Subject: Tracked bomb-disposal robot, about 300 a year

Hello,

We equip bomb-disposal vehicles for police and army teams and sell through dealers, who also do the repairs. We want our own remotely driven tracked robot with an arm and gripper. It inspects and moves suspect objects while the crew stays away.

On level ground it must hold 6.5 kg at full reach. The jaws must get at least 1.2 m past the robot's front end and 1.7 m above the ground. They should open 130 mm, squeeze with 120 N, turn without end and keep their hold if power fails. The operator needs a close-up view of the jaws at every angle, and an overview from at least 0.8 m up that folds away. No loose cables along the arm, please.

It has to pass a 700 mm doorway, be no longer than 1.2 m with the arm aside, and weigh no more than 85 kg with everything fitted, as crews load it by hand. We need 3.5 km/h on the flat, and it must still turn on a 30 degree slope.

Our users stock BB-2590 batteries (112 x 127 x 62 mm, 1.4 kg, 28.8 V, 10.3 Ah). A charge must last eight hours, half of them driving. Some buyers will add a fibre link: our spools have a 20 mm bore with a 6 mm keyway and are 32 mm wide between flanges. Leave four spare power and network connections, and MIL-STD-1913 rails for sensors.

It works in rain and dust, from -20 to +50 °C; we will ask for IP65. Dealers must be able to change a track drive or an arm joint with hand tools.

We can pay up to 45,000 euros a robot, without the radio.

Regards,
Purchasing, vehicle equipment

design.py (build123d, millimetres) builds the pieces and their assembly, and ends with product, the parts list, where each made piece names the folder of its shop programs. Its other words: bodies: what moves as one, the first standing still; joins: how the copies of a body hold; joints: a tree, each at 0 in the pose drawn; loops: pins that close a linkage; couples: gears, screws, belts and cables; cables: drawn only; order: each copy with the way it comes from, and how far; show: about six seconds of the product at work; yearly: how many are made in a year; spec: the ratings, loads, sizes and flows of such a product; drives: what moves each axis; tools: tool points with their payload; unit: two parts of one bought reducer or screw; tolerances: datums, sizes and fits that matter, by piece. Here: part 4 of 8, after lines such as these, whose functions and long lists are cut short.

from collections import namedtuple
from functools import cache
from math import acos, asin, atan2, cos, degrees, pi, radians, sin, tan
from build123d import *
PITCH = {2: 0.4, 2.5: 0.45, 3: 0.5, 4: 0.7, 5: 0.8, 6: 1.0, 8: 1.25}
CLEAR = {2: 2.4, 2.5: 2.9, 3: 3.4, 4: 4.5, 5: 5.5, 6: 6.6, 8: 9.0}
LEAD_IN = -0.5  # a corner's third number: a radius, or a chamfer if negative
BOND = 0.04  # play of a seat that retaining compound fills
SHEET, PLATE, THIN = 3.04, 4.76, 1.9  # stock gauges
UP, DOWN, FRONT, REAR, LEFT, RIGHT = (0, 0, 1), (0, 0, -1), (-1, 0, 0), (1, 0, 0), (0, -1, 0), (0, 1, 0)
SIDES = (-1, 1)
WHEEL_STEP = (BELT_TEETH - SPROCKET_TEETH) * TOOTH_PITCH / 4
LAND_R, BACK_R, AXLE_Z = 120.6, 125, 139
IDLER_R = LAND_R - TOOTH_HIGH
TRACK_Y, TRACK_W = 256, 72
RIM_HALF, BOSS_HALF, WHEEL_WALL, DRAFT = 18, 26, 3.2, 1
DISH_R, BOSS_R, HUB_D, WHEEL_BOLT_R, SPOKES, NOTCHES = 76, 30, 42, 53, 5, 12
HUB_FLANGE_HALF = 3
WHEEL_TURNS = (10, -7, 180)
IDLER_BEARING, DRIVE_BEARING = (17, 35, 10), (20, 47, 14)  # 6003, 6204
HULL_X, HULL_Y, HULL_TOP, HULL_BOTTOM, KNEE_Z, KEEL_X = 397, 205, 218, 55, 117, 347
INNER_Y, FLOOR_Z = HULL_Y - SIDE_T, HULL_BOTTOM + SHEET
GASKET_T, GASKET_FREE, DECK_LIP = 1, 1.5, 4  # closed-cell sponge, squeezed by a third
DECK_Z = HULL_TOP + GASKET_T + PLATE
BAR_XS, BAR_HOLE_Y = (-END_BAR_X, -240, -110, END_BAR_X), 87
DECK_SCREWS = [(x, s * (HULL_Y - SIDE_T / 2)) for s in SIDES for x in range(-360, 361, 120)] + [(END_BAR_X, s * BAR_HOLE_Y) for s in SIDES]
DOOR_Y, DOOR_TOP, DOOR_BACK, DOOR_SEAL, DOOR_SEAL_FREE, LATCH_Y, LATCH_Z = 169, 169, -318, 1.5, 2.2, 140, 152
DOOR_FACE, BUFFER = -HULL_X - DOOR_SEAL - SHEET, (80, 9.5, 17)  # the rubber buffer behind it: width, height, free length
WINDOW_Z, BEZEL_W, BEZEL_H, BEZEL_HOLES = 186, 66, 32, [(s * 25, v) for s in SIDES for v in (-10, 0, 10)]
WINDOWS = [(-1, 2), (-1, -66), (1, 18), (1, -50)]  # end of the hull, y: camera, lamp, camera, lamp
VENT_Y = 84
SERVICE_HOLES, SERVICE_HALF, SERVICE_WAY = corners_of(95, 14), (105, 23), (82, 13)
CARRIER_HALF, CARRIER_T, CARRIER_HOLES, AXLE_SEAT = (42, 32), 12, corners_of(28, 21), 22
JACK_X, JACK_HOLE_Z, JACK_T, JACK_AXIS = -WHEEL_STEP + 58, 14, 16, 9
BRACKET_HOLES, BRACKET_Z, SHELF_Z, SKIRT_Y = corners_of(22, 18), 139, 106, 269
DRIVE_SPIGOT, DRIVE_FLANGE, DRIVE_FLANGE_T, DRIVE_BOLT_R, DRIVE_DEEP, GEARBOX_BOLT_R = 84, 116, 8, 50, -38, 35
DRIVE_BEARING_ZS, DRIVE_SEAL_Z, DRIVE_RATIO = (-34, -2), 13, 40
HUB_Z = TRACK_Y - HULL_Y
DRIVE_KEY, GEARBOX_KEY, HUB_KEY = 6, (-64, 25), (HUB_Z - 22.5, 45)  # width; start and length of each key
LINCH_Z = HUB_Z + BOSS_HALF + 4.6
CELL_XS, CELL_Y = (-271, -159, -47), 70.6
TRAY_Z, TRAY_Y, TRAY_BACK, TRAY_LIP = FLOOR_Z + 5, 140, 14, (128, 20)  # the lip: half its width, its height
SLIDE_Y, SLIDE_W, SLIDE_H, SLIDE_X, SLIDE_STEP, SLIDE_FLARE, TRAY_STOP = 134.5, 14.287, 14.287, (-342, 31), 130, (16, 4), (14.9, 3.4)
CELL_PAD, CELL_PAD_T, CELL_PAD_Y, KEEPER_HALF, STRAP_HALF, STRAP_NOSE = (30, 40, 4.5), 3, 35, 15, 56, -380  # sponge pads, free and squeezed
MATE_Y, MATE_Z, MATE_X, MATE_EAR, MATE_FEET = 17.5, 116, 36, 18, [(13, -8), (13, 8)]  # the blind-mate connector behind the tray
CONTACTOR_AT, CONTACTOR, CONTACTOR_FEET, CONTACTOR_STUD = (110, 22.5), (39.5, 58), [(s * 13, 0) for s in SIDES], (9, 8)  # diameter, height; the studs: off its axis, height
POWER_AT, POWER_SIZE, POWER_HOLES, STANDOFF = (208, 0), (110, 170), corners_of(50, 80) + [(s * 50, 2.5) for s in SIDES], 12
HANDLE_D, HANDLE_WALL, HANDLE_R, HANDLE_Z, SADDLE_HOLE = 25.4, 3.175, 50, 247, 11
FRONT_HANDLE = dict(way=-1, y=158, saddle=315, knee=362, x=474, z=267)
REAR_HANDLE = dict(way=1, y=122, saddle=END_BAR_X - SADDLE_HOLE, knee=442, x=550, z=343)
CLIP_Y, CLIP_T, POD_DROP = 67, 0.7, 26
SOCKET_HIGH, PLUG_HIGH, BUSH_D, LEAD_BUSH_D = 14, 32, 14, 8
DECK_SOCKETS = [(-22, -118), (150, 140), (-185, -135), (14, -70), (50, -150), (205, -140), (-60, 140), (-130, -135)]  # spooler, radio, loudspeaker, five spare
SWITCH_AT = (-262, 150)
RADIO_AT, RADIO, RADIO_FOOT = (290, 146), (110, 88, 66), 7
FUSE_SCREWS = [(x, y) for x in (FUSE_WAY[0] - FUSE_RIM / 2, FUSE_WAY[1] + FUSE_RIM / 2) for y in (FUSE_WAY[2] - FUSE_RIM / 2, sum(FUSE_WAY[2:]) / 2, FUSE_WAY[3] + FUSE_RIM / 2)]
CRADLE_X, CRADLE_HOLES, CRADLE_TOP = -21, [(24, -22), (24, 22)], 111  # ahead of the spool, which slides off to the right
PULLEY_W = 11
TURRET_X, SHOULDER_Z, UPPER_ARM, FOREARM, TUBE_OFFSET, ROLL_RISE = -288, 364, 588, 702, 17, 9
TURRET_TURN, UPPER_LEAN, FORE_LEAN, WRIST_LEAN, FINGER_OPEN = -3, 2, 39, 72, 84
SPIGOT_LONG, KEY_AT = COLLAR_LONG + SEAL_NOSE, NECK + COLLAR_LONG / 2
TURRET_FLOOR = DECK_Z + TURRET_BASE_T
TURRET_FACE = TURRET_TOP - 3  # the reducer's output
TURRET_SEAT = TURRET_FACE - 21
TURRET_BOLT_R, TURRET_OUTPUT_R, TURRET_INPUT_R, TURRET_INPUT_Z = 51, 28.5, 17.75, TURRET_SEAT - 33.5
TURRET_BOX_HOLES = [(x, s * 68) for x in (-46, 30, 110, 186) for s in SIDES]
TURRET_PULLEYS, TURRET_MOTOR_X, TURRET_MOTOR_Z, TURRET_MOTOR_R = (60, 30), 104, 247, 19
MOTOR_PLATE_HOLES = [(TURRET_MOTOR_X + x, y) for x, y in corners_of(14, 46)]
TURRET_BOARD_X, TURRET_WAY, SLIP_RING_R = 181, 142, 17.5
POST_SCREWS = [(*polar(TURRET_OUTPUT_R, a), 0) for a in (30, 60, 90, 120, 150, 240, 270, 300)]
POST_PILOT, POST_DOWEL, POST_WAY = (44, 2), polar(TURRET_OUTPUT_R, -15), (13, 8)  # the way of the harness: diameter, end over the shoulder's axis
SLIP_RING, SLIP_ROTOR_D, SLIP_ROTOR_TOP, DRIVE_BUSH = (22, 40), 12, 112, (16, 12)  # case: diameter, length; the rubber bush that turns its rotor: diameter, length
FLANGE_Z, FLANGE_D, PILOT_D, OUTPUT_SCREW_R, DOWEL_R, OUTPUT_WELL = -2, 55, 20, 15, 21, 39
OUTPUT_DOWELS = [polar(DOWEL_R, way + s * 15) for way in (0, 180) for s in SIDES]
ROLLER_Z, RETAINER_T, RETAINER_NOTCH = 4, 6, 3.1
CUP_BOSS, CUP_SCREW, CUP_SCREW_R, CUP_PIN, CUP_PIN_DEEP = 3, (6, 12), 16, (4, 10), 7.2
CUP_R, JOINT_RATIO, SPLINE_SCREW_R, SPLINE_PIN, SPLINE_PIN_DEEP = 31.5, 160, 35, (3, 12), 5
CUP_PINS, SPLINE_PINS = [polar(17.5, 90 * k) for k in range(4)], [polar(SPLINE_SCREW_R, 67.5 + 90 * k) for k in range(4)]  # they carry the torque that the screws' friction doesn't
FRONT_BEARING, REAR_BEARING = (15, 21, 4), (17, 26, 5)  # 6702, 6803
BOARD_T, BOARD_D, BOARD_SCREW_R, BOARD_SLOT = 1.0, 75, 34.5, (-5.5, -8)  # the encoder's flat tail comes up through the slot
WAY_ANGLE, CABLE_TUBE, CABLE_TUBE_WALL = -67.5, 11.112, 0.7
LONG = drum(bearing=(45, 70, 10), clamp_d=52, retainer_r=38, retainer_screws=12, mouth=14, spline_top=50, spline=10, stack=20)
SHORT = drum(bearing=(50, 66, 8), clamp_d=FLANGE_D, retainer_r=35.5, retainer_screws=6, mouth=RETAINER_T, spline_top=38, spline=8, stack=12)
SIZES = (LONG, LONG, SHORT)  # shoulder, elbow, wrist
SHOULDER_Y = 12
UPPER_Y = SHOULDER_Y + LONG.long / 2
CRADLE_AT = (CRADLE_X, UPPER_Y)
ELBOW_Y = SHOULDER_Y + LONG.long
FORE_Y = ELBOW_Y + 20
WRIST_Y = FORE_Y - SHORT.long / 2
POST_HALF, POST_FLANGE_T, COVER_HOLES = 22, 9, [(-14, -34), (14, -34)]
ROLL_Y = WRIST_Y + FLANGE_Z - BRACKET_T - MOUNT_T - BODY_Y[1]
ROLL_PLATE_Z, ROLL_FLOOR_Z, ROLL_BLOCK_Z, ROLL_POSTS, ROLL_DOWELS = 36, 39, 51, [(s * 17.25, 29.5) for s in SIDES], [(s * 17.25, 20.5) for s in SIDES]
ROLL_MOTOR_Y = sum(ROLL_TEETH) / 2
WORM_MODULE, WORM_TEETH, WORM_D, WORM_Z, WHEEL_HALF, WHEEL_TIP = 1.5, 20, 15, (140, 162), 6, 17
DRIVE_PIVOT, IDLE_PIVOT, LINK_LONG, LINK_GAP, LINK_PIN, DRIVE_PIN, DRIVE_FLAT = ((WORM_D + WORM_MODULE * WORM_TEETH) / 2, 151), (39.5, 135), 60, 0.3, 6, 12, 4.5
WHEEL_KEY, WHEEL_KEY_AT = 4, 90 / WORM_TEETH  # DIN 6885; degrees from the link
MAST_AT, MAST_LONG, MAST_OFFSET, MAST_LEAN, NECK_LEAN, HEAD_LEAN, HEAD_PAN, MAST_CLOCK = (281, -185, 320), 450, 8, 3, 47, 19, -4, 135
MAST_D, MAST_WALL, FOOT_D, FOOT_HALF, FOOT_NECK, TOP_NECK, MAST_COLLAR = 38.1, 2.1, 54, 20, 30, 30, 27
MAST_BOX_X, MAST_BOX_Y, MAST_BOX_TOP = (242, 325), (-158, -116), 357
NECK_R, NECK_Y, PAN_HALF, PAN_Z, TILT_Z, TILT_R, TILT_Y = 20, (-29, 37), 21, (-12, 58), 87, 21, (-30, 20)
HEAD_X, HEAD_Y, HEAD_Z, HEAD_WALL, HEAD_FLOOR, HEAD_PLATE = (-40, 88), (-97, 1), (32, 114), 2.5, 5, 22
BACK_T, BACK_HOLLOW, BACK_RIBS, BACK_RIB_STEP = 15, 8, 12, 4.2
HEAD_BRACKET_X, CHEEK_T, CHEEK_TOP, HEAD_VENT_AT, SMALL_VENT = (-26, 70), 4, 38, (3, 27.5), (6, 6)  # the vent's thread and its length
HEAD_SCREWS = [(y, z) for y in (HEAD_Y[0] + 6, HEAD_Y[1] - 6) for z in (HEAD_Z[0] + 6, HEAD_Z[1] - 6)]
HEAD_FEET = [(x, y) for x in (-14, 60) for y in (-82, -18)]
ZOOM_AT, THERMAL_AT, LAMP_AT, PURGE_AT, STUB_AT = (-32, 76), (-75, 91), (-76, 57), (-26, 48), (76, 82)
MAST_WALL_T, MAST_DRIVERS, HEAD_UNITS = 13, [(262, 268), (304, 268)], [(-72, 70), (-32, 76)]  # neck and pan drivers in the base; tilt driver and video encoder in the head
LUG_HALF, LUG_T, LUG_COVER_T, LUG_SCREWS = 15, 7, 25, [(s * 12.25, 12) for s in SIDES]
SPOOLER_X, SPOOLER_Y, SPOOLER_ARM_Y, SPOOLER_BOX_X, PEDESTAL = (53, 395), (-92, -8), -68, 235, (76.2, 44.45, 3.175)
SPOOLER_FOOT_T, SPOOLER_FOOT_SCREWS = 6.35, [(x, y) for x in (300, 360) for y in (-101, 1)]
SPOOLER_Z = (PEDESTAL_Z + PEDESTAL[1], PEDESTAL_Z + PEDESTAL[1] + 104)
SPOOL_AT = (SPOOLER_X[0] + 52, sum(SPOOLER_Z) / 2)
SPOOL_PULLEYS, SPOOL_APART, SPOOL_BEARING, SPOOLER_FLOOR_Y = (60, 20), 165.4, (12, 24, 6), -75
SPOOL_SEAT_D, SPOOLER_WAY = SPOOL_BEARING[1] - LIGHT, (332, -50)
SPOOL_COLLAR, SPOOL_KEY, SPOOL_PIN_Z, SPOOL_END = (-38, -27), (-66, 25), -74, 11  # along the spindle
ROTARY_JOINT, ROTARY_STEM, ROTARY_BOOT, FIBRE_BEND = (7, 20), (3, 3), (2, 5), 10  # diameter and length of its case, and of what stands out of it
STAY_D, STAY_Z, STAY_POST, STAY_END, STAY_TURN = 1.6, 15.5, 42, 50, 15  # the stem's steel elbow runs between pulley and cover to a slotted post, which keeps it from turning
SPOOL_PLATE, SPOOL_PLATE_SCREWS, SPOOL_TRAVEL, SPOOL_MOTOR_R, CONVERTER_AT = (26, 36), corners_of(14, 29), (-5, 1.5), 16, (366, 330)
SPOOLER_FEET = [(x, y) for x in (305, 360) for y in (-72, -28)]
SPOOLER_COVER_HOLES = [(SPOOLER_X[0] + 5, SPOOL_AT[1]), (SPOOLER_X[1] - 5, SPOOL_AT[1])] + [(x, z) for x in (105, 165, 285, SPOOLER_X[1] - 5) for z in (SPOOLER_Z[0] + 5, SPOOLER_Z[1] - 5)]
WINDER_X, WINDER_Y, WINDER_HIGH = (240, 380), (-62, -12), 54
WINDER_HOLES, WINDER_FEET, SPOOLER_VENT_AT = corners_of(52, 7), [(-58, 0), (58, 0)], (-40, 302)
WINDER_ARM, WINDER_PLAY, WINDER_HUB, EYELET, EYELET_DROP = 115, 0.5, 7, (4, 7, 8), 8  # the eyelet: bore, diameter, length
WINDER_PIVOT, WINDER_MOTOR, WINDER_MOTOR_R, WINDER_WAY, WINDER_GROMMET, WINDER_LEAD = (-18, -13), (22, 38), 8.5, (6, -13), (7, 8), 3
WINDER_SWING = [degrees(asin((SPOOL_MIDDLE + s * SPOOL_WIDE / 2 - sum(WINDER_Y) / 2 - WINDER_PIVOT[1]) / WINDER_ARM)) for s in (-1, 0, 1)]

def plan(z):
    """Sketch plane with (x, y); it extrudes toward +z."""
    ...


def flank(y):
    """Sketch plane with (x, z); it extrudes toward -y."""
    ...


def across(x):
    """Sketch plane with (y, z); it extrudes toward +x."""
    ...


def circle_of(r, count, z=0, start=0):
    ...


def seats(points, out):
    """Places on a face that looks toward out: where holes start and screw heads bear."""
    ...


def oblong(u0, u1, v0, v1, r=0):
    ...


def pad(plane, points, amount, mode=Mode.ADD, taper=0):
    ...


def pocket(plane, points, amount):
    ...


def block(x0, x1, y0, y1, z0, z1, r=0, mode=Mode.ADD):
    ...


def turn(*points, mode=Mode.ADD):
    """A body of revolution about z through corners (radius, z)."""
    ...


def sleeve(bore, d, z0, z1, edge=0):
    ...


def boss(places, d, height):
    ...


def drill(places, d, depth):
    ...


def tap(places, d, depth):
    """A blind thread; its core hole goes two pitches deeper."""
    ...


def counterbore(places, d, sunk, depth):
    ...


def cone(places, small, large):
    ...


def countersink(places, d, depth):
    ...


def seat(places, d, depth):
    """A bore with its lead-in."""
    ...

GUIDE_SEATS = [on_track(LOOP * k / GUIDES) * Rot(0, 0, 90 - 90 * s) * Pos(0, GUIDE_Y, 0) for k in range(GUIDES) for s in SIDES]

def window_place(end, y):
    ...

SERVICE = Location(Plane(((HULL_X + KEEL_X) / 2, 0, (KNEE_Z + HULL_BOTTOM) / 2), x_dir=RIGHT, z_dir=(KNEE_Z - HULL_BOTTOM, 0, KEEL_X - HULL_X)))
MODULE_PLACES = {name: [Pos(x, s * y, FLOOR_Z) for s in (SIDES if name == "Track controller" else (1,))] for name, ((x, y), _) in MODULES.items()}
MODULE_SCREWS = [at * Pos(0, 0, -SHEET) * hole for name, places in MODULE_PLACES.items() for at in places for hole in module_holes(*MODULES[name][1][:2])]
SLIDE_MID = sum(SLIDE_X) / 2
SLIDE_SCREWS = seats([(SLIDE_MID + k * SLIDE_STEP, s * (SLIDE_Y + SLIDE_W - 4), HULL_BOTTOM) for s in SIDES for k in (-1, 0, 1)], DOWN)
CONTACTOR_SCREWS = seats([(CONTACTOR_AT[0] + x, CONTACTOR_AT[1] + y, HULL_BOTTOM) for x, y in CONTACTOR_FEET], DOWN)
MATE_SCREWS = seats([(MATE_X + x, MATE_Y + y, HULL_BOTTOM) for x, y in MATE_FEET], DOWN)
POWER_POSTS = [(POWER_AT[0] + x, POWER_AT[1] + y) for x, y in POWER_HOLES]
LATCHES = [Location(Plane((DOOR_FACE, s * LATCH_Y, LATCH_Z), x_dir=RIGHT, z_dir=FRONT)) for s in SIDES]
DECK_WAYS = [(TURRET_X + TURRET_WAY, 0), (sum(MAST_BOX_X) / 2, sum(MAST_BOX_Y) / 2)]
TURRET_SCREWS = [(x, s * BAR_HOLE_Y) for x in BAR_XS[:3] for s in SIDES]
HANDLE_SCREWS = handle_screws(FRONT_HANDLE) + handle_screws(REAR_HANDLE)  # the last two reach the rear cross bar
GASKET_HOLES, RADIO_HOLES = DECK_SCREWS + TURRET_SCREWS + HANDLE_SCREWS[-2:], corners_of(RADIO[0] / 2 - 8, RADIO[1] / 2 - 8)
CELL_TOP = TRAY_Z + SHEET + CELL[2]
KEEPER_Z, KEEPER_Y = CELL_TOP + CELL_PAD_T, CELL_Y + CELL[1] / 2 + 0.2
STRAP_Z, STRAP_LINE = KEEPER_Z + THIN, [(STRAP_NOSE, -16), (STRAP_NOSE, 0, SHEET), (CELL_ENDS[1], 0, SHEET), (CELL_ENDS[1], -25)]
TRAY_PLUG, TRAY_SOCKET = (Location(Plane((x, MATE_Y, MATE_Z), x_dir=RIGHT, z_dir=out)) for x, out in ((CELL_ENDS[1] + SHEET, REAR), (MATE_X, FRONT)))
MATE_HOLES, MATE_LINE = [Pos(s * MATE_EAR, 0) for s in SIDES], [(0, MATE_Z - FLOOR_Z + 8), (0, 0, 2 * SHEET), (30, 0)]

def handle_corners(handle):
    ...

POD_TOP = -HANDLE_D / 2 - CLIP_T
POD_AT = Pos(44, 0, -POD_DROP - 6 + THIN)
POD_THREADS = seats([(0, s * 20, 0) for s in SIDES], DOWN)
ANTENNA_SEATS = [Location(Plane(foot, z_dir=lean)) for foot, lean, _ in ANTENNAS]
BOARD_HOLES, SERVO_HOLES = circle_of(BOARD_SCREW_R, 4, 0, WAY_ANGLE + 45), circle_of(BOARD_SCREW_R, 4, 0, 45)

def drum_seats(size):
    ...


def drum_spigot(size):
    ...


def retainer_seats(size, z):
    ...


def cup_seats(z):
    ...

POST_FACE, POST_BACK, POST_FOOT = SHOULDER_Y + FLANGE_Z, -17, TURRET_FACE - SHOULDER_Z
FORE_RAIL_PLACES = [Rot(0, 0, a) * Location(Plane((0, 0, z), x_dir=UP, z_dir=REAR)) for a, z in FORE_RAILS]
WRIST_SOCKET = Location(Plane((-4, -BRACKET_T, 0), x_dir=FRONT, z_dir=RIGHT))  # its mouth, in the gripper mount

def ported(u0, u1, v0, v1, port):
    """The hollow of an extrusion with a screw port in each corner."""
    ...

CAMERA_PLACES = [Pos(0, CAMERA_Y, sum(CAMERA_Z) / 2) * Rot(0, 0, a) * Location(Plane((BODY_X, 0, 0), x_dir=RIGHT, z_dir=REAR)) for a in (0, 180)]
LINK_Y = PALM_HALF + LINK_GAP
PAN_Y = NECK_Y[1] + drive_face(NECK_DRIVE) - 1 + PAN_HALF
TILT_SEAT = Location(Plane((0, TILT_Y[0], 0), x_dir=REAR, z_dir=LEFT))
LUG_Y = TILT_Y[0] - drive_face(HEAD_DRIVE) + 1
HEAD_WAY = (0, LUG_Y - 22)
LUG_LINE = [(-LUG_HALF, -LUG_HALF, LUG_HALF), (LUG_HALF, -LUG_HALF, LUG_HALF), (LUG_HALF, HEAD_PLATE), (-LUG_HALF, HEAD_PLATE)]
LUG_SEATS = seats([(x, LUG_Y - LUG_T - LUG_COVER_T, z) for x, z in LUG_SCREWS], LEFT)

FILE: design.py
@cache
def make_lug_cover():
    # Closes the way of the leads from the tilt axis into the head
    with BuildPart() as cover:
        pad(flank(LUG_Y - LUG_T), LUG_LINE, LUG_COVER_T)
        pocket(flank(LUG_Y - LUG_T), [(-9.5, -9, 6), (9.5, -9, 6), (9.5, HEAD_PLATE), (-9.5, HEAD_PLATE)], LUG_COVER_T - 4)
        drill(LUG_SEATS, CLEAR[2.5], LUG_COVER_T)
    return cover.part


HEAD_HOLLOW = ported(HEAD_Y[0] + HEAD_WALL, HEAD_Y[1] - HEAD_WALL, HEAD_Z[0] + HEAD_FLOOR, HEAD_Z[1] - HEAD_WALL, 7)


STUB_SEAT, BACK_X = Location(Plane((STUB_AT[0], HEAD_Y[0], STUB_AT[1]), x_dir=REAR, z_dir=LEFT)), HEAD_X[1] + BACK_T


def head_outline():
    return oblong(*HEAD_Y, *HEAD_Z, 4)


@cache
def make_head_shell():
    with BuildPart() as shell:
        pad(across(HEAD_X[0]), head_outline(), HEAD_X[1] - HEAD_X[0])
        pocket(across(HEAD_X[0]), HEAD_HOLLOW, HEAD_X[1] - HEAD_X[0])
        for x, out in zip(HEAD_X, (FRONT, REAR)):
            tap(seats([(x, y, z) for y, z in HEAD_SCREWS], out), 3, 8)
        drill(seats([(x, y, HEAD_Z[0]) for x, y in HEAD_FEET], DOWN), 4, HEAD_FLOOR)
        drill(seats([(*HEAD_WAY, HEAD_Z[0])], DOWN), LEAD_BUSH_D, HEAD_FLOOR)
        drill([STUB_SEAT], 6, HEAD_WALL)
    return shell.part


FACE_T = 6.35
LAMP_WINDOW = oblong(LAMP_AT[0] - 12, LAMP_AT[0] + 12, LAMP_AT[1] - 9, LAMP_AT[1] + 9, 2)


def on_face(at, depth=0):
    return Location(Plane((HEAD_X[0] - FACE_T + depth, *at), x_dir=LEFT, z_dir=FRONT))


@cache
def make_head_face():
    with BuildPart() as face:
        pad(across(HEAD_X[0]), head_outline(), -FACE_T)
        for at, d in ((ZOOM_AT, 48), (THERMAL_AT, 22)):
            drill([on_face(at)], d - 6, FACE_T)
            drill([on_face(at)], d + 0.3, 3)
            cone([on_face(at)], d + 0.3, d + 2.3)
        pocket(across(HEAD_X[0]), LAMP_WINDOW, -FACE_T)
        countersink([on_face(at) for at in HEAD_SCREWS], 3, FACE_T)
    return face.part


@cache
def make_head_back():
    with BuildPart() as back:
        pad(across(HEAD_X[1]), head_outline(), BACK_T)
        chamfer(back.faces().sort_by(Axis.X)[-1].edges(), 2.5)
        pocket(across(HEAD_X[1]), oblong(HEAD_Y[0] + 4, HEAD_Y[1] - 4, HEAD_Z[0] + 10, HEAD_Z[1] - 10, 7), BACK_HOLLOW)
        for k in range(BACK_RIBS):  # cooling ribs
            z = HEAD_Z[1] - 12 - BACK_RIB_STEP * k
            pocket(across(BACK_X), oblong(HEAD_Y[0] + 6, HEAD_Y[1] - 6, z - 1.3, z + 1.3, 1.3), -1.5)
        countersink(seats([(BACK_X, y, z) for y, z in HEAD_SCREWS], REAR), 3, BACK_T)
        drill(seats([(BACK_X, *PURGE_AT)], REAR), 5, BACK_T)
    return back.part


@cache
def make_stub_antenna():
    """From a swivel elbow it rises, and then lies forward along the head."""
    out, rise, reach = 7, 23, 30
    with BuildPart() as antenna:
        turn((0, -5), (3, -5, -0.5), (3, 0), (5, 0), (5, out + 5, 1.5), (0, out + 5))
        boss(seats([(0, 0, out)], RIGHT), 7, rise)
        boss(seats([(4.5, rise, out)], FRONT), 8, reach + 4.5)
    return antenna.part


@cache
def make_block_camera(lens, wide, long):
    """A camera core; its lens barrel stands in the head's face."""
    with BuildPart() as camera:
        block(-wide / 2, wide / 2, -wide / 2, wide / 2, -long, 0, 3)
        turn((0, 0), (lens / 2 - 0.03, 0), (lens / 2 - 0.03, 3), (lens / 2 - 3, 3), (lens / 2 - 5, 1), (0, 2))
    return camera.part


@cache
def make_head_lamp():
    with BuildPart() as lamp:
        block(-14, 14, -11, 11, -14, 0, 2)
        block(-11.9, 11.9, -8.9, 8.9, 0, 4, 2)
        boss([Pos(u, 0, 4) for u in (-6, 6)], 8, 1.5)
    return lamp.part


# ======================================================== Fibre spooler
SPOOL_SEAT = Location(Plane((SPOOL_AT[0], SPOOLER_FLOOR_Y, SPOOL_AT[1]), x_dir=REAR, z_dir=LEFT))
SPOOL_MOTOR_SEAT, STAY = SPOOL_SEAT * Pos(SPOOL_APART, 0, -SHEET), SPOOL_SEAT * Rot(0, 0, STAY_TURN)
SPOOL_BOSS = 22
WINDER = Pos(sum(WINDER_X) / 2, sum(WINDER_Y) / 2, SPOOLER_Z[1])
SPOOLER_VENT = Location(Plane((SPOOLER_X[1], *SPOOLER_VENT_AT), z_dir=REAR))


def spooler_outline(inset=0, rear=3):
    r = SPOOL_AT[0] - SPOOLER_X[0] - inset
    x0, x1, z0, z1 = SPOOLER_X[0] + inset, SPOOLER_X[1] - inset, SPOOLER_Z[0] + inset, SPOOLER_Z[1] - inset
    return [(x0, z0, r), (x1, z0, rear), (x1, z1, rear), (x0, z1, r)]


@cache
def make_spooler_housing():
    (y0, y1), (z0, z1) = SPOOLER_Y, SPOOLER_Z
    with BuildPart() as housing:
        pad(flank(SPOOLER_ARM_Y), spooler_outline(), SPOOLER_ARM_Y - y0)
        pad(flank(y1), oblong(SPOOLER_BOX_X, SPOOLER_X[1], z0, z1, 3), y1 - y0)
        boss([SPOOL_SEAT * Rot(180, 0, 0)], 40, SPOOL_BOSS)
        pocket(flank(SPOOLER_FLOOR_Y), spooler_outline(9, 10), SPOOLER_FLOOR_Y - y0)
        pocket(flank(y1 - 4), oblong(SPOOL_AT[0] + SPOOL_APART + 31, SPOOLER_X[1] - 9, z0 + 15, z1 - 12, 10), y1 - y0)
        slack, (long, wide) = SPOOL_TRAVEL[0], SPOOL_PLATE  # the motor and its plate slide toward the spindle to take the belt
        pocket(Plane(SPOOL_MOTOR_SEAT), oblong(slack - long - 1, 52, -wide - 0.2, wide + 0.2, 10), SHEET)
        pocket(Plane(SPOOL_MOTOR_SEAT), [(slack - 21.5, -21.5, 21.5), (45, -21.5), (45, 21.5), (slack - 21.5, 21.5, 21.5)], SPOOLER_FLOOR_Y + SHEET + 4 - y1)
        tap([SPOOL_MOTOR_SEAT * Pos(p) for p in SPOOL_PLATE_SCREWS], 4, 9)
        boss([STAY * Pos(STAY_POST, 0)], 10, SPOOLER_FLOOR_Y - y0)
        pocket(Plane(STAY).offset(STAY_Z - 1), oblong(STAY_POST - 6, STAY_POST + 6, -1.1, 1.1), 3)
        seat([SPOOL_SEAT, SPOOL_SEAT * Pos(0, 0, -SPOOL_BOSS) * Rot(180, 0, 0)], SPOOL_SEAT_D, SPOOL_BEARING[2])
        drill([SPOOL_SEAT], SPOOL_BEARING[1] - 3, SPOOL_BOSS)
        tap(seats([(x, y0, z) for x, z in SPOOLER_COVER_HOLES], LEFT), 3, 7)
        tap(seats([(x, y, z0) for x, y in SPOOLER_FEET], DOWN), 5, 11)
        drill(seats([(*SPOOLER_WAY, z0)], DOWN), BUSH_D + 0.5, 16)
        tap([WINDER * Pos(x, y) for x, y in WINDER_FEET], 4, 8)
        drill([WINDER * Pos(WINDER_WAY)], WINDER_GROMMET[0], 14)
        drill([SPOOLER_VENT], SMALL_VENT[0], 12)
    return housing.part


@cache
def make_spooler_cover():
    with BuildPart() as cover:
        pad(flank(SPOOLER_Y[0]), spooler_outline(), THIN)
        drill(seats([(x, SPOOLER_Y[0] - THIN, z) for x, z in SPOOLER_COVER_HOLES], LEFT), CLEAR[3], THIN)
    return cover.part


PEDESTAL_X, PEDESTAL_Y = (290, 375), -50


@cache
def make_spooler_foot():
    """With it the spooler comes off from above."""
    with BuildPart() as foot:
        block(PEDESTAL_X[0] - 5, PEDESTAL_X[1], PEDESTAL_Y - 57, PEDESTAL_Y + 57, 0, SPOOLER_FOOT_T, 6)
        countersink(seats([(x, y, 0) for x, y in SPOOLER_FEET], DOWN), 5, SPOOLER_FOOT_T)
        drill([Pos(x, y, SPOOLER_FOOT_T) for x, y in SPOOLER_FOOT_SCREWS], CLEAR[5], SPOOLER_FOOT_T)
    return foot.part


@cache
def make_pedestal():
    wide, high, wall = PEDESTAL
    with BuildPart() as tube:
        pad(across(PEDESTAL_X[0]), oblong(PEDESTAL_Y - wide / 2, PEDESTAL_Y + wide / 2, 0, high), PEDESTAL_X[1] - PEDESTAL_X[0])
        pocket(across(PEDESTAL_X[0]), oblong(PEDESTAL_Y - wide / 2 + wall, PEDESTAL_Y + wide / 2 - wall, wall, high - wall), PEDESTAL_X[1] - PEDESTAL_X[0])
        drill([Pos(x, y, high) for x, y in SPOOLER_FEET], CLEAR[5], high)
        drill([Pos(*SPOOLER_WAY, high)], BUSH_D, wall)
    return tube.part


FIBRE_PORT = Location(Plane((14, 0, sum(SPOOL_COLLAR) / 2), x_dir=UP, z_dir=REAR))


@cache
def make_spool_spindle():
    """z runs toward the pulley. The spool goes on the far end, is driven by a key and kept by a linch pin; its fibre plugs into the collar and leaves through the bore."""
    r, (face, back), (key_z, key_long), seat_r = SPOOL_BEARING[0] / 2, SPOOL_COLLAR, SPOOL_KEY, 10
    bore, floor = ROTARY_JOINT[0] / 2, face + 1
    with BuildPart() as spindle:
        turn((0, SPOOL_PIN_Z - 6), (seat_r, SPOOL_PIN_Z - 6, -1.5), (seat_r, face), (15, face), (15, back), (r + 1.5, back), (r + 1.5, -SPOOL_BOSS), (r, -SPOOL_BOSS), (r, SPOOL_END, LEAD_IN), (bore, SPOOL_END), (bore, floor), (0, floor))
        block(r - 0.5, r + 1, -5, 5, 4, SPOOL_END, mode=Mode.SUBTRACT)
        block(FIBRE_PORT.position.X, 16, -8, 8, face, back, mode=Mode.SUBTRACT)
        drill([FIBRE_PORT], 8, 7)
        drill([FIBRE_PORT], 8 - PITCH[8], FIBRE_PORT.position.X)
        pocket(across(seat_r - 3.5), oblong(-DRIVE_KEY / 2, DRIVE_KEY / 2, key_z, key_z + key_long, DRIVE_KEY / 2), 4)  # DIN 6885
        drill(seats([(seat_r, 0, SPOOL_PIN_Z)], REAR), 4.6, 2 * seat_r)
    return spindle.part


@cache
def make_fibre_socket():
    with BuildPart() as body:
        turn((1.25, -5), (4, -5, LEAD_IN), (4, 0), (4.75, 0), (4.75, 3), (4, 3), (4, 10, LEAD_IN), (1.25, 10))
    return body.part


@cache
def make_rotary_joint():
    """Its case turns with the spindle; the stem leaves it at z = 0, and the other pigtail through a boot."""
    (d, long), (boot, tail), room = ROTARY_JOINT, ROTARY_BOOT, ROTARY_STEM[0] / 2 + 0.05
    with BuildPart() as case:
        turn((0, -long - tail), (boot / 3, -long - tail), (boot / 2, -long), (d / 2 - 0.05, -long, LEAD_IN), (d / 2 - 0.05, 0), (room, 0), (room, -long / 2), (0, -long / 2))
    return case.part


@cache
def make_rotary_stem():
    d, proud = ROTARY_STEM
    with BuildPart() as stator:
        sleeve(0, d, 0.2 - ROTARY_JOINT[1] / 2, proud, -0.3)
        with BuildSketch(plan(proud)):
            Circle(STAY_D / 2)
        revolve(axis=Axis((FIBRE_BEND, 0, proud), RIGHT), revolution_arc=90)
        boss(seats([(FIBRE_BEND, 0, proud + FIBRE_BEND)], REAR), STAY_D, STAY_END - FIBRE_BEND)
    return stator.part


@cache
def make_spool_motor_plate():
    """Its slots tension the spool's belt."""
    (long, wide), (slack, taut) = SPOOL_PLATE, SPOOL_TRAVEL
    with BuildPart() as plate:
        block(-long, long, -wide, wide, 0, SHEET, 10)
        with BuildSketch():
            with Locations([(x - (slack + taut) / 2, y) for x, y in SPOOL_PLATE_SCREWS]):
                SlotCenterToCenter(taut - slack, CLEAR[4])
        extrude(amount=SHEET, mode=Mode.SUBTRACT)
        drill([Pos(0, 0, SHEET)], 16.3, SHEET)
        drill(seats(circle_of(SPOOL_MOTOR_R, 4, SHEET, 45), UP), CLEAR[3], SHEET)
    return plate.part


@cache
def make_spool_motor():
    with BuildPart() as motor:
        turn((3.2, 2), (8, 2), (8, 0), (21, 0), (21, -56, -1), (0, -56), (0, -8), (3.2, -8))
        drill(seats(circle_of(SPOOL_MOTOR_R, 4, 0, 45), UP), 3, 7)
    return motor.part


WINDER_HALF = ((WINDER_X[1] - WINDER_X[0]) / 2, (WINDER_Y[1] - WINDER_Y[0]) / 2)
WINDER_MID, WINDER_WINDOW, WINDER_BAR, FIBRE_Z = 25, 30, 7, 33
WINDER_SCREWS = [Pos(WINDER_PIVOT[0] + s * WINDER_MOTOR_R, WINDER_PIVOT[1], WINDER_HIGH) for s in SIDES]


@cache
def make_fibre_frame():
    """The fibre runs aft from the winder's arm through the upper slot of each end, and the fixed guide between them. The arm's motor slides in under the top bar."""
    (long, wide), (u, v) = WINDER_HALF, WINDER_PIVOT
    with BuildPart() as frame:
        block(-long, long, -wide, wide, 0, WINDER_HIGH, 5)
        pocket(flank(wide), oblong(-WINDER_WINDOW - 12, WINDER_WINDOW + 12, 5, WINDER_HIGH - WINDER_BAR, 7), 2 * wide)
        for z in (15, FIBRE_Z):
            pocket(across(long), oblong(-19, 19, z - 5, z + 5, 5), -4)
        pocket(across(long), oblong(-12, 12, FIBRE_Z - 5, FIBRE_Z + 5, 5), -long)
        pocket(across(-long), oblong(-12, wide - 4, FIBRE_Z - 5, FIBRE_Z + 12, 4), long)
        pocket(plan(WINDER_HIGH), oblong(u - 5, u + 5, -wide - 5, v + 5, 5), -WINDER_BAR)
        counterbore(WINDER_SCREWS, 2, 2.2, WINDER_BAR)
        drill(seats([(*WINDER_WAY, 0)], DOWN), 8, 5)
        counterbore([Pos(x, y, WINDER_HIGH) for x, y in WINDER_FEET], 4, WINDER_HIGH - 10, WINDER_HIGH)
        tap(seats([(x, -wide, WINDER_MID + z - 4) for x, z in WINDER_HOLES], LEFT), 5, 9)
    return frame.part


@cache
def make_fibre_plate():
    with BuildPart() as plate:
        block(6 - WINDER_HALF[0], WINDER_HALF[0] - 6, -WINDER_MID + 2, WINDER_HIGH - WINDER_MID - 2, 0, THIN, 4)
        block(-WINDER_WINDOW, WINDER_WINDOW, -18, 21, 0, THIN, 4, Mode.SUBTRACT)
        drill([Pos(x, z - 4, THIN) for x, z in WINDER_HOLES], CLEAR[5], THIN)
        drill([Pos(WINDER_WINDOW + 6, z, THIN) for z in (-6, 6)], CLEAR[3], THIN)
    return plate.part


@cache
def make_fibre_guide():
    """A smooth fixed eye in the middle of the frame; it takes the tether's side pull off the winder's arm."""
    long, eye, middle = WINDER_WINDOW + 11, FIBRE_Z - WINDER_MID, -WINDER_HALF[1]
    mouths = seats([(0, eye, middle)], FRONT) + seats([(long, eye, middle)], REAR)
    with BuildPart() as guide:
        block(0, long, -10, 10, -16, 0, 4)
        block(0, long, eye - 7, eye + 7, middle - 7, -16)
        drill(mouths[:1], 8, long)
        cone(mouths, 8, 11)
        tap([Pos(WINDER_WINDOW + 6, z, 0) for z in (-6, 6)], 3, 10)
    return guide.part


WINDER_EYE, WINDER_SET_SCREW = Location(Plane((WINDER_ARM + EYELET[2] / 2, 0, -EYELET_DROP), z_dir=REAR)), Location(Plane((-7.5, 0, WINDER_HUB / 2), z_dir=FRONT))


@cache
def make_winder_arm():
    """x runs from its pivot to its eye; z = 0 is its underside."""
    tail, tip, blade, half = WINDER_SET_SCREW.position.X, WINDER_EYE.position.X, 3, 6
    nose, low = tip - EYELET[2], -EYELET_DROP - half
    with BuildPart() as arm:
        pad(flank(half), [(tail, 0), (nose, 0, 4), (nose, low, 2), (tip, low, 2), (tip, blade, 2), (16, blade, 6), (-tail, WINDER_HUB, 2), (tail, WINDER_HUB)], 2 * half)
        drill([Pos(0, 0, WINDER_HUB)], 4, WINDER_HUB)
        drill([WINDER_SET_SCREW], 3, -tail)
        drill([WINDER_EYE], EYELET[1], EYELET[2])
    return arm.part


@cache
def make_eyelet():
    bore, d, long = EYELET
    with BuildPart() as eyelet:
        turn((bore / 2, -long, 1.2), ((d - BOND) / 2, -long), ((d - BOND) / 2, 0), (bore / 2, 0, 1.2))
    return eyelet.part


# ======================================================== Where the pieces stand
def each(frames, *locals_):
    return [frame * at for frame in frames for at in locals_]


def lift(z):
    return Pos(0, 0, z)


FLIP, TO_RIGHT, TO_LEFT, ALONG_X = Rot(180, 0, 0), Rot(-90, 0, 0), Rot(90, 0, 0), Rot(0, 90, 0)

# Running gear: left side first; local z points outward
AXLES = {(k, s): Pos((k - 1) * WHEEL_STEP, s * HULL_Y, AXLE_Z) * Rot(-90 * s, 0, 0) for s in SIDES for k in range(3)}
STUBS, DRIVES = [at for (k, _), at in AXLES.items() if k < 2], [AXLES[2, s] for s in SIDES]
IDLERS = [at * lift(HUB_Z) * Rot(0, 0, WHEEL_TURNS[k]) for (k, _), at in AXLES.items() if k < 2]
SHAFTS = each(DRIVES, Rot(0, 0, WHEEL_TURNS[2]))
SPROCKETS, GEARBOXES = each(SHAFTS, lift(HUB_Z)), each(DRIVES, lift(DRIVE_DEEP))
KEY_SEAT = Pos(DRIVE_BEARING[0] / 2 - 3.5, 0) * Rot(0, 0, -90)
JACKS = [AXLES[0, s] * Pos(JACK_X + WHEEL_STEP, 0) for s in SIDES]
TRACKS = [Pos(0, s * TRACK_Y, AXLE_Z) for s in SIDES]
GUIDE_FEET = each(GUIDE_SEATS, lift(IDLER_R))
BRACKETS = [Pos(i * WHEEL_STEP / 2, s * HULL_Y) * Rot(0, 0, 90 - 90 * s) for s in SIDES for i in SIDES]
WINDOW_FRAMES = [window_place(*w) for w in WINDOWS]
SLIDES = [Pos(SLIDE_MID, s * SLIDE_Y, FLOOR_Z) * Rot(0, 0, 90 - 90 * s) for s in SIDES]
HANDLES = (FRONT_HANDLE, REAR_HANDLE)
POD, RADIO_FRAME = Pos(-FRONT_HANDLE["x"], 0, FRONT_HANDLE["z"]), Pos(*RADIO_AT, DECK_Z)

# Arm
BASE = Pos(TURRET_X, 0, 0)
TURRET = BASE * Rot(0, 0, TURRET_TURN)
POST = TURRET * lift(SHOULDER_Z)
UPPER = POST * Rot(0, -UPPER_LEAN, 0)
FORE = UPPER * lift(UPPER_ARM) * Rot(0, UPPER_LEAN - FORE_LEAN, 0)
WRIST = FORE * lift(FOREARM) * Rot(0, FORE_LEAN - WRIST_LEAN, 0)
BRACKET, GRIP = WRIST * Pos(0, WRIST_Y + FLANGE_Z, 0), WRIST * Pos(ROLL_RISE, ROLL_Y, 0)
DRUMS = [UPPER * Pos(0, SHOULDER_Y, 0) * TO_RIGHT, UPPER * Pos(0, ELBOW_Y, UPPER_ARM) * TO_LEFT, FORE * Pos(0, WRIST_Y, FOREARM) * TO_RIGHT * Rot(0, 0, 180)]
OUTPUTS = [POST * Pos(0, SHOULDER_Y, 0) * TO_RIGHT, FORE * Pos(0, ELBOW_Y, 0) * TO_LEFT, WRIST * Pos(0, WRIST_Y, 0) * TO_RIGHT]
UPPER_TUBE, FORE_TUBE = UPPER * Pos(TUBE_OFFSET, UPPER_Y, 0), FORE * Pos(-TUBE_OFFSET, FORE_Y, 0)
COLLARS = [UPPER_TUBE * lift(KEY_AT), UPPER_TUBE * lift(UPPER_ARM - KEY_AT) * Rot(0, 0, 180), FORE_TUBE * lift(KEY_AT), FORE_TUBE * lift(FOREARM - KEY_AT)]
COLLAR_HALVES = each(COLLARS, Pos(), Rot(0, 0, 180))
SADDLES = each([FORE_TUBE], *FORE_RAIL_PLACES)

TURRET_MOTOR, TURRET_BOARD, PULLEY_Z = BASE * Pos(TURRET_MOTOR_X, 0, TURRET_MOTOR_Z), BASE * Pos(TURRET_BOARD_X, 0, TURRET_FLOOR), TURRET_INPUT_Z - PULLEY_W
BOARD_SEATS = [Pos(p) for p in BOARD_HOLES]
BRAKES = [at * lift(size.armature_z) for at, size in zip(DRUMS, SIZES)]
SPIGOT_MOUTHS, ROOT = [at * drum_spigot(size) * lift(SPIGOT_LONG) for at, size in zip(DRUMS, SIZES)], FORE * Pos(0, FORE_Y, 0)
HARNESS_PLUGS = [TURRET * lift(DECK_Z + SLIP_ROTOR_TOP), *SPIGOT_MOUTHS, BRACKET * WRIST_SOCKET]


def in_joints(frames, places):
    """places: what a joint's sizes give, one place or a list of them."""
    return [frame * at for frame, size in zip(frames, SIZES) for found in [places(size)] for at in (found if isinstance(found, list) else [found])]


# Gripper: upper finger first; a link's x runs along it and its z along its pins
ROLL_MOTOR, ROLL_SLIP = GRIP * Pos(0, ROLL_MOTOR_Y, 0), GRIP * lift(ROLL_PLATE_Z - 2.5) * Rot(0, 0, 270) * FLIP
PINION = ROLL_MOTOR * Rot(0, 0, 90)
JAWS = each([GRIP], Pos(), Rot(0, 0, 180))
LINK_WAY = (sin(radians(FINGER_OPEN)), 0, cos(radians(FINGER_OPEN)))
DRIVE_LINKS, IDLE_LINKS = (each(JAWS, Location(Plane((x, 0, z), x_dir=LINK_WAY, z_dir=RIGHT))) for x, z in (DRIVE_PIVOT, IDLE_PIVOT))
FINGERS = each(JAWS, Pos(DRIVE_PIVOT[0] + LINK_LONG * LINK_WAY[0], 0, DRIVE_PIVOT[1] + LINK_LONG * LINK_WAY[2]))
LINK_PINS = [at for drive, idle in zip(DRIVE_LINKS, IDLE_LINKS) for at in (drive * Pos(LINK_LONG, 0), idle, idle * Pos(LINK_LONG, 0))]
BOTH_ENDS = (lift(LINK_Y + SHEET), FLIP * lift(LINK_Y + SHEET))
FINGER_SHAFTS = each([DRIVE_LINKS[0], DRIVE_LINKS[1] * FLIP], Rot(0, 0, WHEEL_KEY_AT))  # turned over, the second sets its wheel half a tooth on
WORM = GRIP * Rot(0, 0, (90 - FINGER_OPEN) * WORM_TEETH)  # in mesh with both wheels
CAMERAS = each([GRIP], *CAMERA_PLACES)

# Mast
MAST = Pos(MAST_AT) * Rot(0, MAST_LEAN, 0)
MAST_TUBE, FOOT = MAST * Pos(-MAST_OFFSET, 0, 0), MAST * Location(Plane((0, 0, 0), x_dir=FRONT, z_dir=LEFT))
NECK_HOUSING = MAST_TUBE * Location(Plane((0, 0, MAST_LONG), x_dir=FRONT, z_dir=RIGHT))
NECK_AXIS = MAST_TUBE * lift(MAST_LONG) * Rot(0, NECK_LEAN - MAST_LEAN, 0)
PAN = NECK_AXIS * Pos(0, PAN_Y, 0)
TILT = PAN * Rot(0, 0, HEAD_PAN) * lift(TILT_Z)
HEAD = TILT * Rot(0, HEAD_LEAN - NECK_LEAN, 0)
NECK_CASE, NECK_OUTPUT = NECK_HOUSING * lift(NECK_Y[1]), NECK_AXIS * Pos(0, NECK_Y[1], 0) * TO_RIGHT
HEAD_CASES = [PAN * lift(PAN_Z[1]), TILT * TILT_SEAT]
HEAD_OUTPUTS = [TILT * lift(PAN_Z[1] - TILT_Z), HEAD * TILT_SEAT]
FOLD_OUTPUT = MAST * Pos(0, MAST_BOX_Y[0] - MAST_AT[1], 0) * TO_LEFT
HEAD_INSIDE = [HEAD * Pos(HEAD_X[1] + BACK_HOLLOW, y, z) * Rot(0, -90, 0) for y, z in HEAD_UNITS]
DRIVERS = [Pos(x, MAST_BOX_Y[0] + MAST_WALL_T, z) * TO_RIGHT for x, z in MAST_DRIVERS] + HEAD_INSIDE[:1]
MAST_COLLARS = [MAST_TUBE * lift(z) * Rot(0, 0, MAST_CLOCK) for z in (FOOT_NECK + MAST_COLLAR / 2, MAST_LONG - TOP_NECK - MAST_COLLAR / 2)]
FIBRE_PLATE = WINDER * Pos(0, -WINDER_HALF[1], WINDER_MID) * TO_LEFT
WINDER_DRIVE = WINDER * Pos(*WINDER_PIVOT, WINDER_HIGH - WINDER_BAR)
WINDER_LEVER = WINDER_DRIVE * Rot(0, 0, 180 - WINDER_SWING[1]) * lift(WINDER_BAR + WINDER_PLAY)
SOCKETS = [Pos(x, y, DECK_Z) for x, y in DECK_SOCKETS]

AT = {
    # Hull
    "Hull pan": [Pos()],
    "Nose plate": [Pos()],
    "Left side plate": [Pos(0, -HULL_Y)],
    "Right side plate": [Pos(0, HULL_Y)],
    "Cross bar": [Pos(x, 0, HULL_TOP) for x in BAR_XS],
    "Door nut": seats([(SHEET - HULL_X, s * LATCH_Y, LATCH_Z) for s in SIDES], REAR),
    "Door seal": [Pos()],
    "Door": [Pos()],
    "Door keeper": [Pos()],
    "Door buffer": [Location(Plane((DOOR_FACE + SHEET, 0, CELL_TOP - 2), x_dir=RIGHT, z_dir=REAR))],
    "Latch plate": LATCHES,
    "Door screw": each(LATCHES, lift(THIN)),
    "Drive camera": each(WINDOW_FRAMES[::2], lift(-SHEET)),
    "Drive lamp": each(WINDOW_FRAMES[1::2], lift(-SHEET)),
    "Bezel": WINDOW_FRAMES,
    "Bezel screw": each(WINDOW_FRAMES, *[Pos(u, v, SHEET) for u, v in BEZEL_HOLES]),
    "Vent": seats([(HULL_X, VENT_Y, WINDOW_Z)], REAR),
    "Service nut": [SERVICE * Pos(u, v, -SHEET) * FLIP for u, v in SERVICE_HOLES],
    "Service gasket": [SERVICE * lift(GASKET_T - GASKET_FREE)],
    "Service cover": [SERVICE],
    "Service screw": [SERVICE * Pos(u, v, 6.35) for u, v in SERVICE_HOLES],
    # Batteries and electronics
    "Tray slide": SLIDES,
    "Slide screw": SLIDE_SCREWS,
    "Tray stop": [Pos(TRAY_STOP[0], s * (SLIDE_Y + TRAY_STOP[1]), FLOOR_Z + SLIDE_H) for s in SIDES],
    "Battery tray": [lift(TRAY_Z)],
    "Battery": [Pos(x, s * CELL_Y, TRAY_Z + SHEET) * Rot(0, 0, 90 - 90 * s) for s in SIDES for x in CELL_XS],
    "Pack keeper": [Pos(x, 0, KEEPER_Z) for x in CELL_XS],
    "Pack pad": [Pos(x, s * CELL_PAD_Y, KEEPER_Z) * FLIP for x in CELL_XS for s in SIDES],
    "Battery strap": [lift(STRAP_Z)],
    "Strap spacer": [Pos(x, 0, TRAY_Z + SHEET) for x in CELL_XS],
    "Strap screw": seats([(x, 0, TRAY_Z) for x in CELL_XS], DOWN) + [Pos(x, 0, STRAP_Z + SHEET) for x in CELL_XS],
    "Tray plug": [TRAY_PLUG],
    "Tray socket": [TRAY_SOCKET],
    "Connector screw": each(each([TRAY_PLUG, TRAY_SOCKET], lift(3)), *MATE_HOLES),
    "Socket bracket": [Pos(MATE_X, MATE_Y, FLOOR_Z)],
    "Socket bracket screw": MATE_SCREWS,
    "Computer": MODULE_PLACES["Computer"],
    "Ethernet switch": MODULE_PLACES["Ethernet switch"],
    "Track controller": MODULE_PLACES["Track controller"],
    "Contactor": [Pos(*CONTACTOR_AT, FLOOR_Z)],
    "Module screw": MODULE_SCREWS + CONTACTOR_SCREWS,
    "Standoff": [Pos(x, y, FLOOR_Z) for x, y in POWER_POSTS],
    "Standoff screw": seats([(x, y, HULL_BOTTOM) for x, y in POWER_POSTS], DOWN),
    "Power board": [Pos(*POWER_AT, FLOOR_Z + STANDOFF)],
    "Power board screw": [Pos(x, y, FLOOR_Z + STANDOFF + 1.6) for x, y in POWER_POSTS],
    # Track drives
    "Drive housing": DRIVES,
    "Drive O-ring": each(DRIVES, lift(-7.7)),
    "Drive bearing inner ring": each(DRIVES, *map(lift, DRIVE_BEARING_ZS)),
    "Drive bearing outer ring": each(DRIVES, *map(lift, DRIVE_BEARING_ZS)),
    "Drive seal": each(DRIVES, lift(DRIVE_SEAL_Z)),
    "Drive shaft": SHAFTS,
    "Drive circlip": each(SHAFTS, lift(DRIVE_BEARING_ZS[0] - 1.25)),
    "Drive key": each(SHAFTS, KEY_SEAT * lift(GEARBOX_KEY[0])),
    "Hub key": each(SHAFTS, KEY_SEAT * lift(HUB_KEY[0])),
    "Track gearbox": GEARBOXES,
    "Track gearbox output": each(SHAFTS, lift(DRIVE_DEEP)),
    "Track motor stator": GEARBOXES,
    "Track motor rotor": GEARBOXES,
    "Track brake": GEARBOXES,
    "Track encoder": GEARBOXES,
    "Gearbox screw": each(DRIVES, *seats(circle_of(GEARBOX_BOLT_R, 4, DRIVE_FLANGE_T, 45), UP)),
    "Drive screw": each(DRIVES, *seats(circle_of(DRIVE_BOLT_R, 6, DRIVE_FLANGE_T), UP)),
    # Wheels and tracks
    "Drive hub": SPROCKETS,
    "Sprocket half": each(SPROCKETS, Pos(), Rot(0, 180, 0)),
    "Sprocket bolt": each(SPROCKETS, *seats(circle_of(WHEEL_BOLT_R, SPOKES, HUB_FLANGE_HALF + WHEEL_WALL, 270), UP)),
    "Sprocket nut": each(SPROCKETS, *seats(circle_of(WHEEL_BOLT_R, SPOKES, -HUB_FLANGE_HALF - WHEEL_WALL, 270), DOWN)),
    "Thrust washer": each(SPROCKETS, lift(BOSS_HALF)),
    "Linch pin": each(SHAFTS, lift(LINCH_Z)),
    "Axle carrier": STUBS,
    "Stub axle": STUBS,
    "Carrier screw": each(STUBS, *[Pos(x, y, CARRIER_T) for x, y in CARRIER_HOLES]),
    "Jack block": JACKS,
    "Jack block screw": each(JACKS, *[Pos(0, s * JACK_HOLE_Z, JACK_T) for s in SIDES]),
    "Jack screw": each(STUBS[::2], Pos(CARRIER_HALF[0] + 40, 0, JACK_AXIS) * ALONG_X * Rot(0, 0, 90)),
    "Jack nut": each(JACKS, Pos(8, 0, JACK_AXIS) * ALONG_X * Rot(0, 0, 90)),
    "Idler hub": IDLERS,
    "Idler half": each(IDLERS, Pos(), Rot(0, 180, 0)),
    "Idler bolt": each(IDLERS, *seats(circle_of(WHEEL_BOLT_R, SPOKES, WHEEL_WALL, 270), UP)),
    "Idler nut": each(IDLERS, *seats(circle_of(WHEEL_BOLT_R, SPOKES, -WHEEL_WALL, 270), DOWN)),
    "Idler bearing inner ring": each(IDLERS, lift(BOSS_HALF - IDLER_BEARING[2]), FLIP * lift(BOSS_HALF - IDLER_BEARING[2])),
    "Idler bearing outer ring": each(IDLERS, lift(BOSS_HALF - IDLER_BEARING[2]), FLIP * lift(BOSS_HALF - IDLER_BEARING[2])),
    "Axle spacer": each(IDLERS, lift(IDLER_BEARING[2] - BOSS_HALF)),
    "Axle washer": each(IDLERS, lift(BOSS_HALF)),
    "Axle bolt": each(IDLERS, lift(BOSS_HALF + 2)),
    "Side bracket": BRACKETS,
    "Gusset": each(BRACKETS, Location(Plane((0, SHEET, SHELF_Z), x_dir=RIGHT, z_dir=REAR))),
    "Bracket screw": each(BRACKETS, *seats([(x, SHEET, BRACKET_Z + z) for x, z in BRACKET_HOLES], RIGHT)),
    "Track": TRACKS,
    "Track guide": each(TRACKS, *GUIDE_FEET),
    "Guide screw": each(TRACKS, *[at * lift(BACK_R) for at in GUIDE_SEATS]),
    # Deck
    "Deck gasket": [lift(HULL_TOP + (GASKET_T - GASKET_FREE) / 2)],
    "Gasket stop": [Pos(x, y, HULL_TOP) for x, y in GASKET_HOLES],
    "Deck": [lift(DECK_Z - PLATE)],
    "Deck screw": [Pos(x, y, DECK_Z) for x, y in DECK_SCREWS],
    "Fuse gasket": [lift(DECK_Z + (GASKET_T - GASKET_FREE) / 2)],
    "Fuse gasket stop": [Pos(x, y, DECK_Z) for x, y in FUSE_SCREWS],
    "Fuse cover": [lift(DECK_Z + GASKET_T)],
    "Fuse cover screw": [Pos(x, y, DECK_Z + GASKET_T + SHEET) for x, y in FUSE_SCREWS],
    "Handle saddle": [Pos(h["way"] * h["saddle"], s * h["y"], DECK_Z) for h in HANDLES for s in SIDES],
    "Front handle": [Pos()],
    "Rear handle": [Pos()],
    "Handle screw": [Pos(x, y, HANDLE_Z + HANDLE_D / 2) for x, y in HANDLE_SCREWS],
    "Handle nut": seats([(x, y, DECK_Z - PLATE) for x, y in HANDLE_SCREWS[:-2]], DOWN),
    "Handle insert": [Location(Plane(end, x_dir=UP, z_dir=(-h["way"], 0, 0))) for h in HANDLES for end in handle_corners(h)[::5]],
    "Handle clip": [POD * Pos(0, s * CLIP_Y) for s in SIDES],
    "Speaker bracket": [POD],
    "Clip screw": [POD * Pos(23, s * CLIP_Y, POD_TOP + 2 * CLIP_T) for s in SIDES],
    "Clip nut": each([POD], *seats([(23, s * CLIP_Y, POD_TOP - THIN) for s in SIDES], DOWN)),
    "Speaker": [POD * POD_AT],
    "Speaker screw": each([POD * POD_AT * lift(-THIN)], *POD_THREADS),
    "Main switch": [Pos(*SWITCH_AT, DECK_Z)],
    "Socket": SOCKETS,
    "Plug": each(SOCKETS[:3], lift(SOCKET_HIGH)),
    "Dust cap": each(SOCKETS[3:], lift(SOCKET_HIGH)),
    "Cable bush": seats([(x, y, DECK_Z - PLATE) for x, y in DECK_WAYS] + [(*SPOOLER_WAY, SPOOLER_Z[0] - PEDESTAL[2])], DOWN),
    "Turret bush": [Pos(*DECK_WAYS[0], TURRET_FLOOR)],
    "Radio": [RADIO_FRAME],
    "Radio screw": [RADIO_FRAME * Pos(x, y, RADIO_FOOT) for x, y in RADIO_HOLES],
    "Short antenna": [RADIO_FRAME * ANTENNA_SEATS[0]],
    "Long antenna": [RADIO_FRAME * ANTENNA_SEATS[1]],
    "Arm cradle": [Pos(*CRADLE_AT, DECK_Z)],
    "Cradle screw": [Pos(*CRADLE_AT, DECK_Z) * Pos(x, y, SHEET) for x, y in CRADLE_HOLES],
    # Turret
    "Turret housing": [BASE],
    "Turret base": [BASE * lift(DECK_Z)],
    "Turret base screw": each([BASE], *seats([(x, y, DECK_Z) for x, y in TURRET_BOX_HOLES], DOWN)),
    "Arm screw": [Pos(x, y, TURRET_FLOOR) for x, y in TURRET_SCREWS],
    "Turret reducer": [BASE * lift(TURRET_SEAT)],
    "Turret reducer output": [TURRET * lift(TURRET_SEAT)],
    "Turret reducer input": [BASE * lift(TURRET_SEAT)],
    "Reducer screw": each([BASE], *seats(circle_of(TURRET_BOLT_R, 12, TURRET_SEAT), DOWN)),
    "Turret pulley": [BASE * lift(PULLEY_Z)],
    "Pulley screw": each([BASE], *seats(circle_of(TURRET_INPUT_R, 6, PULLEY_Z + 3.5), DOWN)),
    "Motor plate": [TURRET_MOTOR * lift(-SHEET)],
    "Motor plate screw": each([BASE], *seats([(x, y, TURRET_MOTOR_Z - SHEET) for x, y in MOTOR_PLATE_HOLES], DOWN)),
    "Turret motor": [TURRET_MOTOR],
    "Turret motor shaft": [TURRET_MOTOR],
    "Turret motor screw": each([TURRET_MOTOR], *seats(circle_of(TURRET_MOTOR_R + 3, 4, -SHEET, 45), DOWN)),
    "Motor pulley": [BASE * Pos(TURRET_MOTOR_X, 0, PULLEY_Z)],
    "Pulley set screw": [BASE * Pos(TURRET_MOTOR_X + 9.5, 0, PULLEY_Z + PULLEY_W / 2) * ALONG_X, SPOOL_SEAT * Pos(11.5, 0, 2 + PULLEY_W / 2) * ALONG_X, SPOOL_SEAT * Pos(SPOOL_APART + 8.5, 0, 2 + PULLEY_W / 2) * ALONG_X],
    "Turret belt": [BASE * lift(PULLEY_Z)],
    "Turret slip ring": [BASE * lift(DECK_Z)],
    "Turret slip ring rotor": [TURRET * lift(DECK_Z) * Rot(0, 0, -90)],
    "Turret encoder": [BASE * lift(DECK_Z + SLIP_RING[1])],
    "Turret encoder ring": [TURRET * lift(DECK_Z + SLIP_RING[1] + 5.5)],
    "Slip ring screw": each([BASE], *seats(circle_of(SLIP_RING_R, 3, DECK_Z - 2.5), DOWN)),
    "Turret board spacer": each([TURRET_BOARD], *BOARD_SEATS),
    "Turret board screw": each([TURRET_BOARD * lift(6 + BOARD_T)], *BOARD_SEATS),
    "Shoulder post": [POST],
    "Post screw": [TURRET * Pos(x, y, TURRET_FACE + POST_FLANGE_T - 3.5) for x, y, _ in POST_SCREWS],
    "Post dowel": [TURRET * Pos(*POST_DOWEL, TURRET_FACE - 5)],
    "Drive bush": [POST * lift(POST_FOOT + POST_PILOT[1] + 0.5) * Rot(0, 0, -90)],
    "Post cover": [POST],
    "Post cover screw": each([POST], *seats([(x, POST_BACK - SHEET, z) for x, z in COVER_HOLES], LEFT)),
    # Shoulder, elbow and wrist joints
    "Output flange": OUTPUTS[:2],
    "Wrist output flange": OUTPUTS[2:],
    "Cable tube": OUTPUTS[:2],
    "Wrist cable tube": OUTPUTS[2:],
    "Output bearing inner ring": each(OUTPUTS[:2], lift(ROLLER_Z)),
    "Wrist output bearing inner ring": each(OUTPUTS[2:], lift(ROLLER_Z)),
    "Output bearing outer ring": each(DRUMS[:2], lift(ROLLER_Z)),
    "Wrist output bearing outer ring": each(DRUMS[2:], lift(ROLLER_Z)),
    "Gear case": DRUMS[:2],
    "Wrist gear case": DRUMS[2:],
    "Bearing retainer": DRUMS[:2],
    "Wrist bearing retainer": DRUMS[2:],
    "Retainer screw": each(DRUMS[:2], *retainer_seats(LONG, RETAINER_NOTCH)),
    "Wrist retainer screw": each(DRUMS[2:], *retainer_seats(SHORT, RETAINER_NOTCH)),
    "Output seal": DRUMS,
    "Front bearing inner ring": in_joints(DRUMS, lambda size: lift(size.roller_top - FRONT_BEARING[2])),
    "Front bearing outer ring": in_joints(OUTPUTS, lambda size: lift(size.roller_top - FRONT_BEARING[2])),
    "Bearing nut": each(OUTPUTS[:2], lift(LONG.roller_top)),
    "Wrist bearing nut": each(OUTPUTS[2:], lift(SHORT.roller_top)),
    "Cup pin": in_joints(OUTPUTS, lambda size: [Pos(x, y, size.cup_z - CUP_PIN_DEEP) for x, y in CUP_PINS]),
    "Flexspline": OUTPUTS[:2],
    "Wrist flexspline": OUTPUTS[2:],
    "Flexspline screw": in_joints(OUTPUTS, lambda size: cup_seats(size.cup_z + CUP_BOSS)),
    "Spline pin": in_joints(DRUMS, lambda size: [Pos(x, y, size.spline_z - SPLINE_PIN_DEEP) for x, y in SPLINE_PINS]),
    "Circular spline": DRUMS[:2],
    "Wrist circular spline": DRUMS[2:],
    "Wave generator": DRUMS[:2],
    "Wrist wave generator": DRUMS[2:],
    "Motor sleeve": DRUMS[:2],
    "Wrist motor sleeve": DRUMS[2:],
    "Sleeve screw": each(DRUMS[:2], *seats(circle_of(SPLINE_SCREW_R, 8, LONG.sleeve_top), UP)),
    "Wrist sleeve screw": each(DRUMS[2:], *seats(circle_of(SPLINE_SCREW_R, 8, SHORT.sleeve_top), UP)),
    "Rear bearing inner ring": in_joints(DRUMS, lambda size: lift(size.rear_z)),
    "Rear bearing outer ring": in_joints(DRUMS, lambda size: lift(size.rear_z)),
    "Stator": DRUMS[:2],
    "Wrist stator": DRUMS[2:],
    "Windings": DRUMS[:2],
    "Wrist windings": DRUMS[2:],
    "Rotor": DRUMS[:2],
    "Wrist rotor": DRUMS[2:],
    "Rotor shaft": DRUMS[:2],
    "Wrist rotor shaft": DRUMS[2:],
    "Brake armature": BRAKES,
    "Brake spring": BRAKES,
    "Brake hub": BRAKES,
    "Brake": BRAKES,
    "Brake spacer": each(in_joints(DRUMS, lambda size: lift(size.sleeve_top)), *BOARD_SEATS),
    "Motor encoder ring": in_joints(DRUMS, lambda size: lift(size.encoder_z)),
    "Encoder stator": in_joints(DRUMS, lambda size: lift(size.encoder_z)),
    "Output encoder ring": in_joints(OUTPUTS, lambda size: lift(size.encoder_z)),
    "Servo board": each(in_joints(DRUMS, lambda size: lift(size.board_z)) + [TURRET_BOARD * lift(6)], Rot(0, 0, WAY_ANGLE)),
    "Board screw": each(in_joints(DRUMS, lambda size: lift(size.board_z + BOARD_T)), *BOARD_SEATS),
    "Shell O-ring": in_joints(DRUMS, lambda size: lift(size.mouth + 0.42)),
    "Joint shell": DRUMS[:2],
    "Wrist joint shell": DRUMS[2:],
    "Shell screw": in_joints(DRUMS, drum_seats),
    "Output dowel": each(OUTPUTS, *[Pos(x, y, FLANGE_Z - 5) for x, y in OUTPUT_DOWELS]),
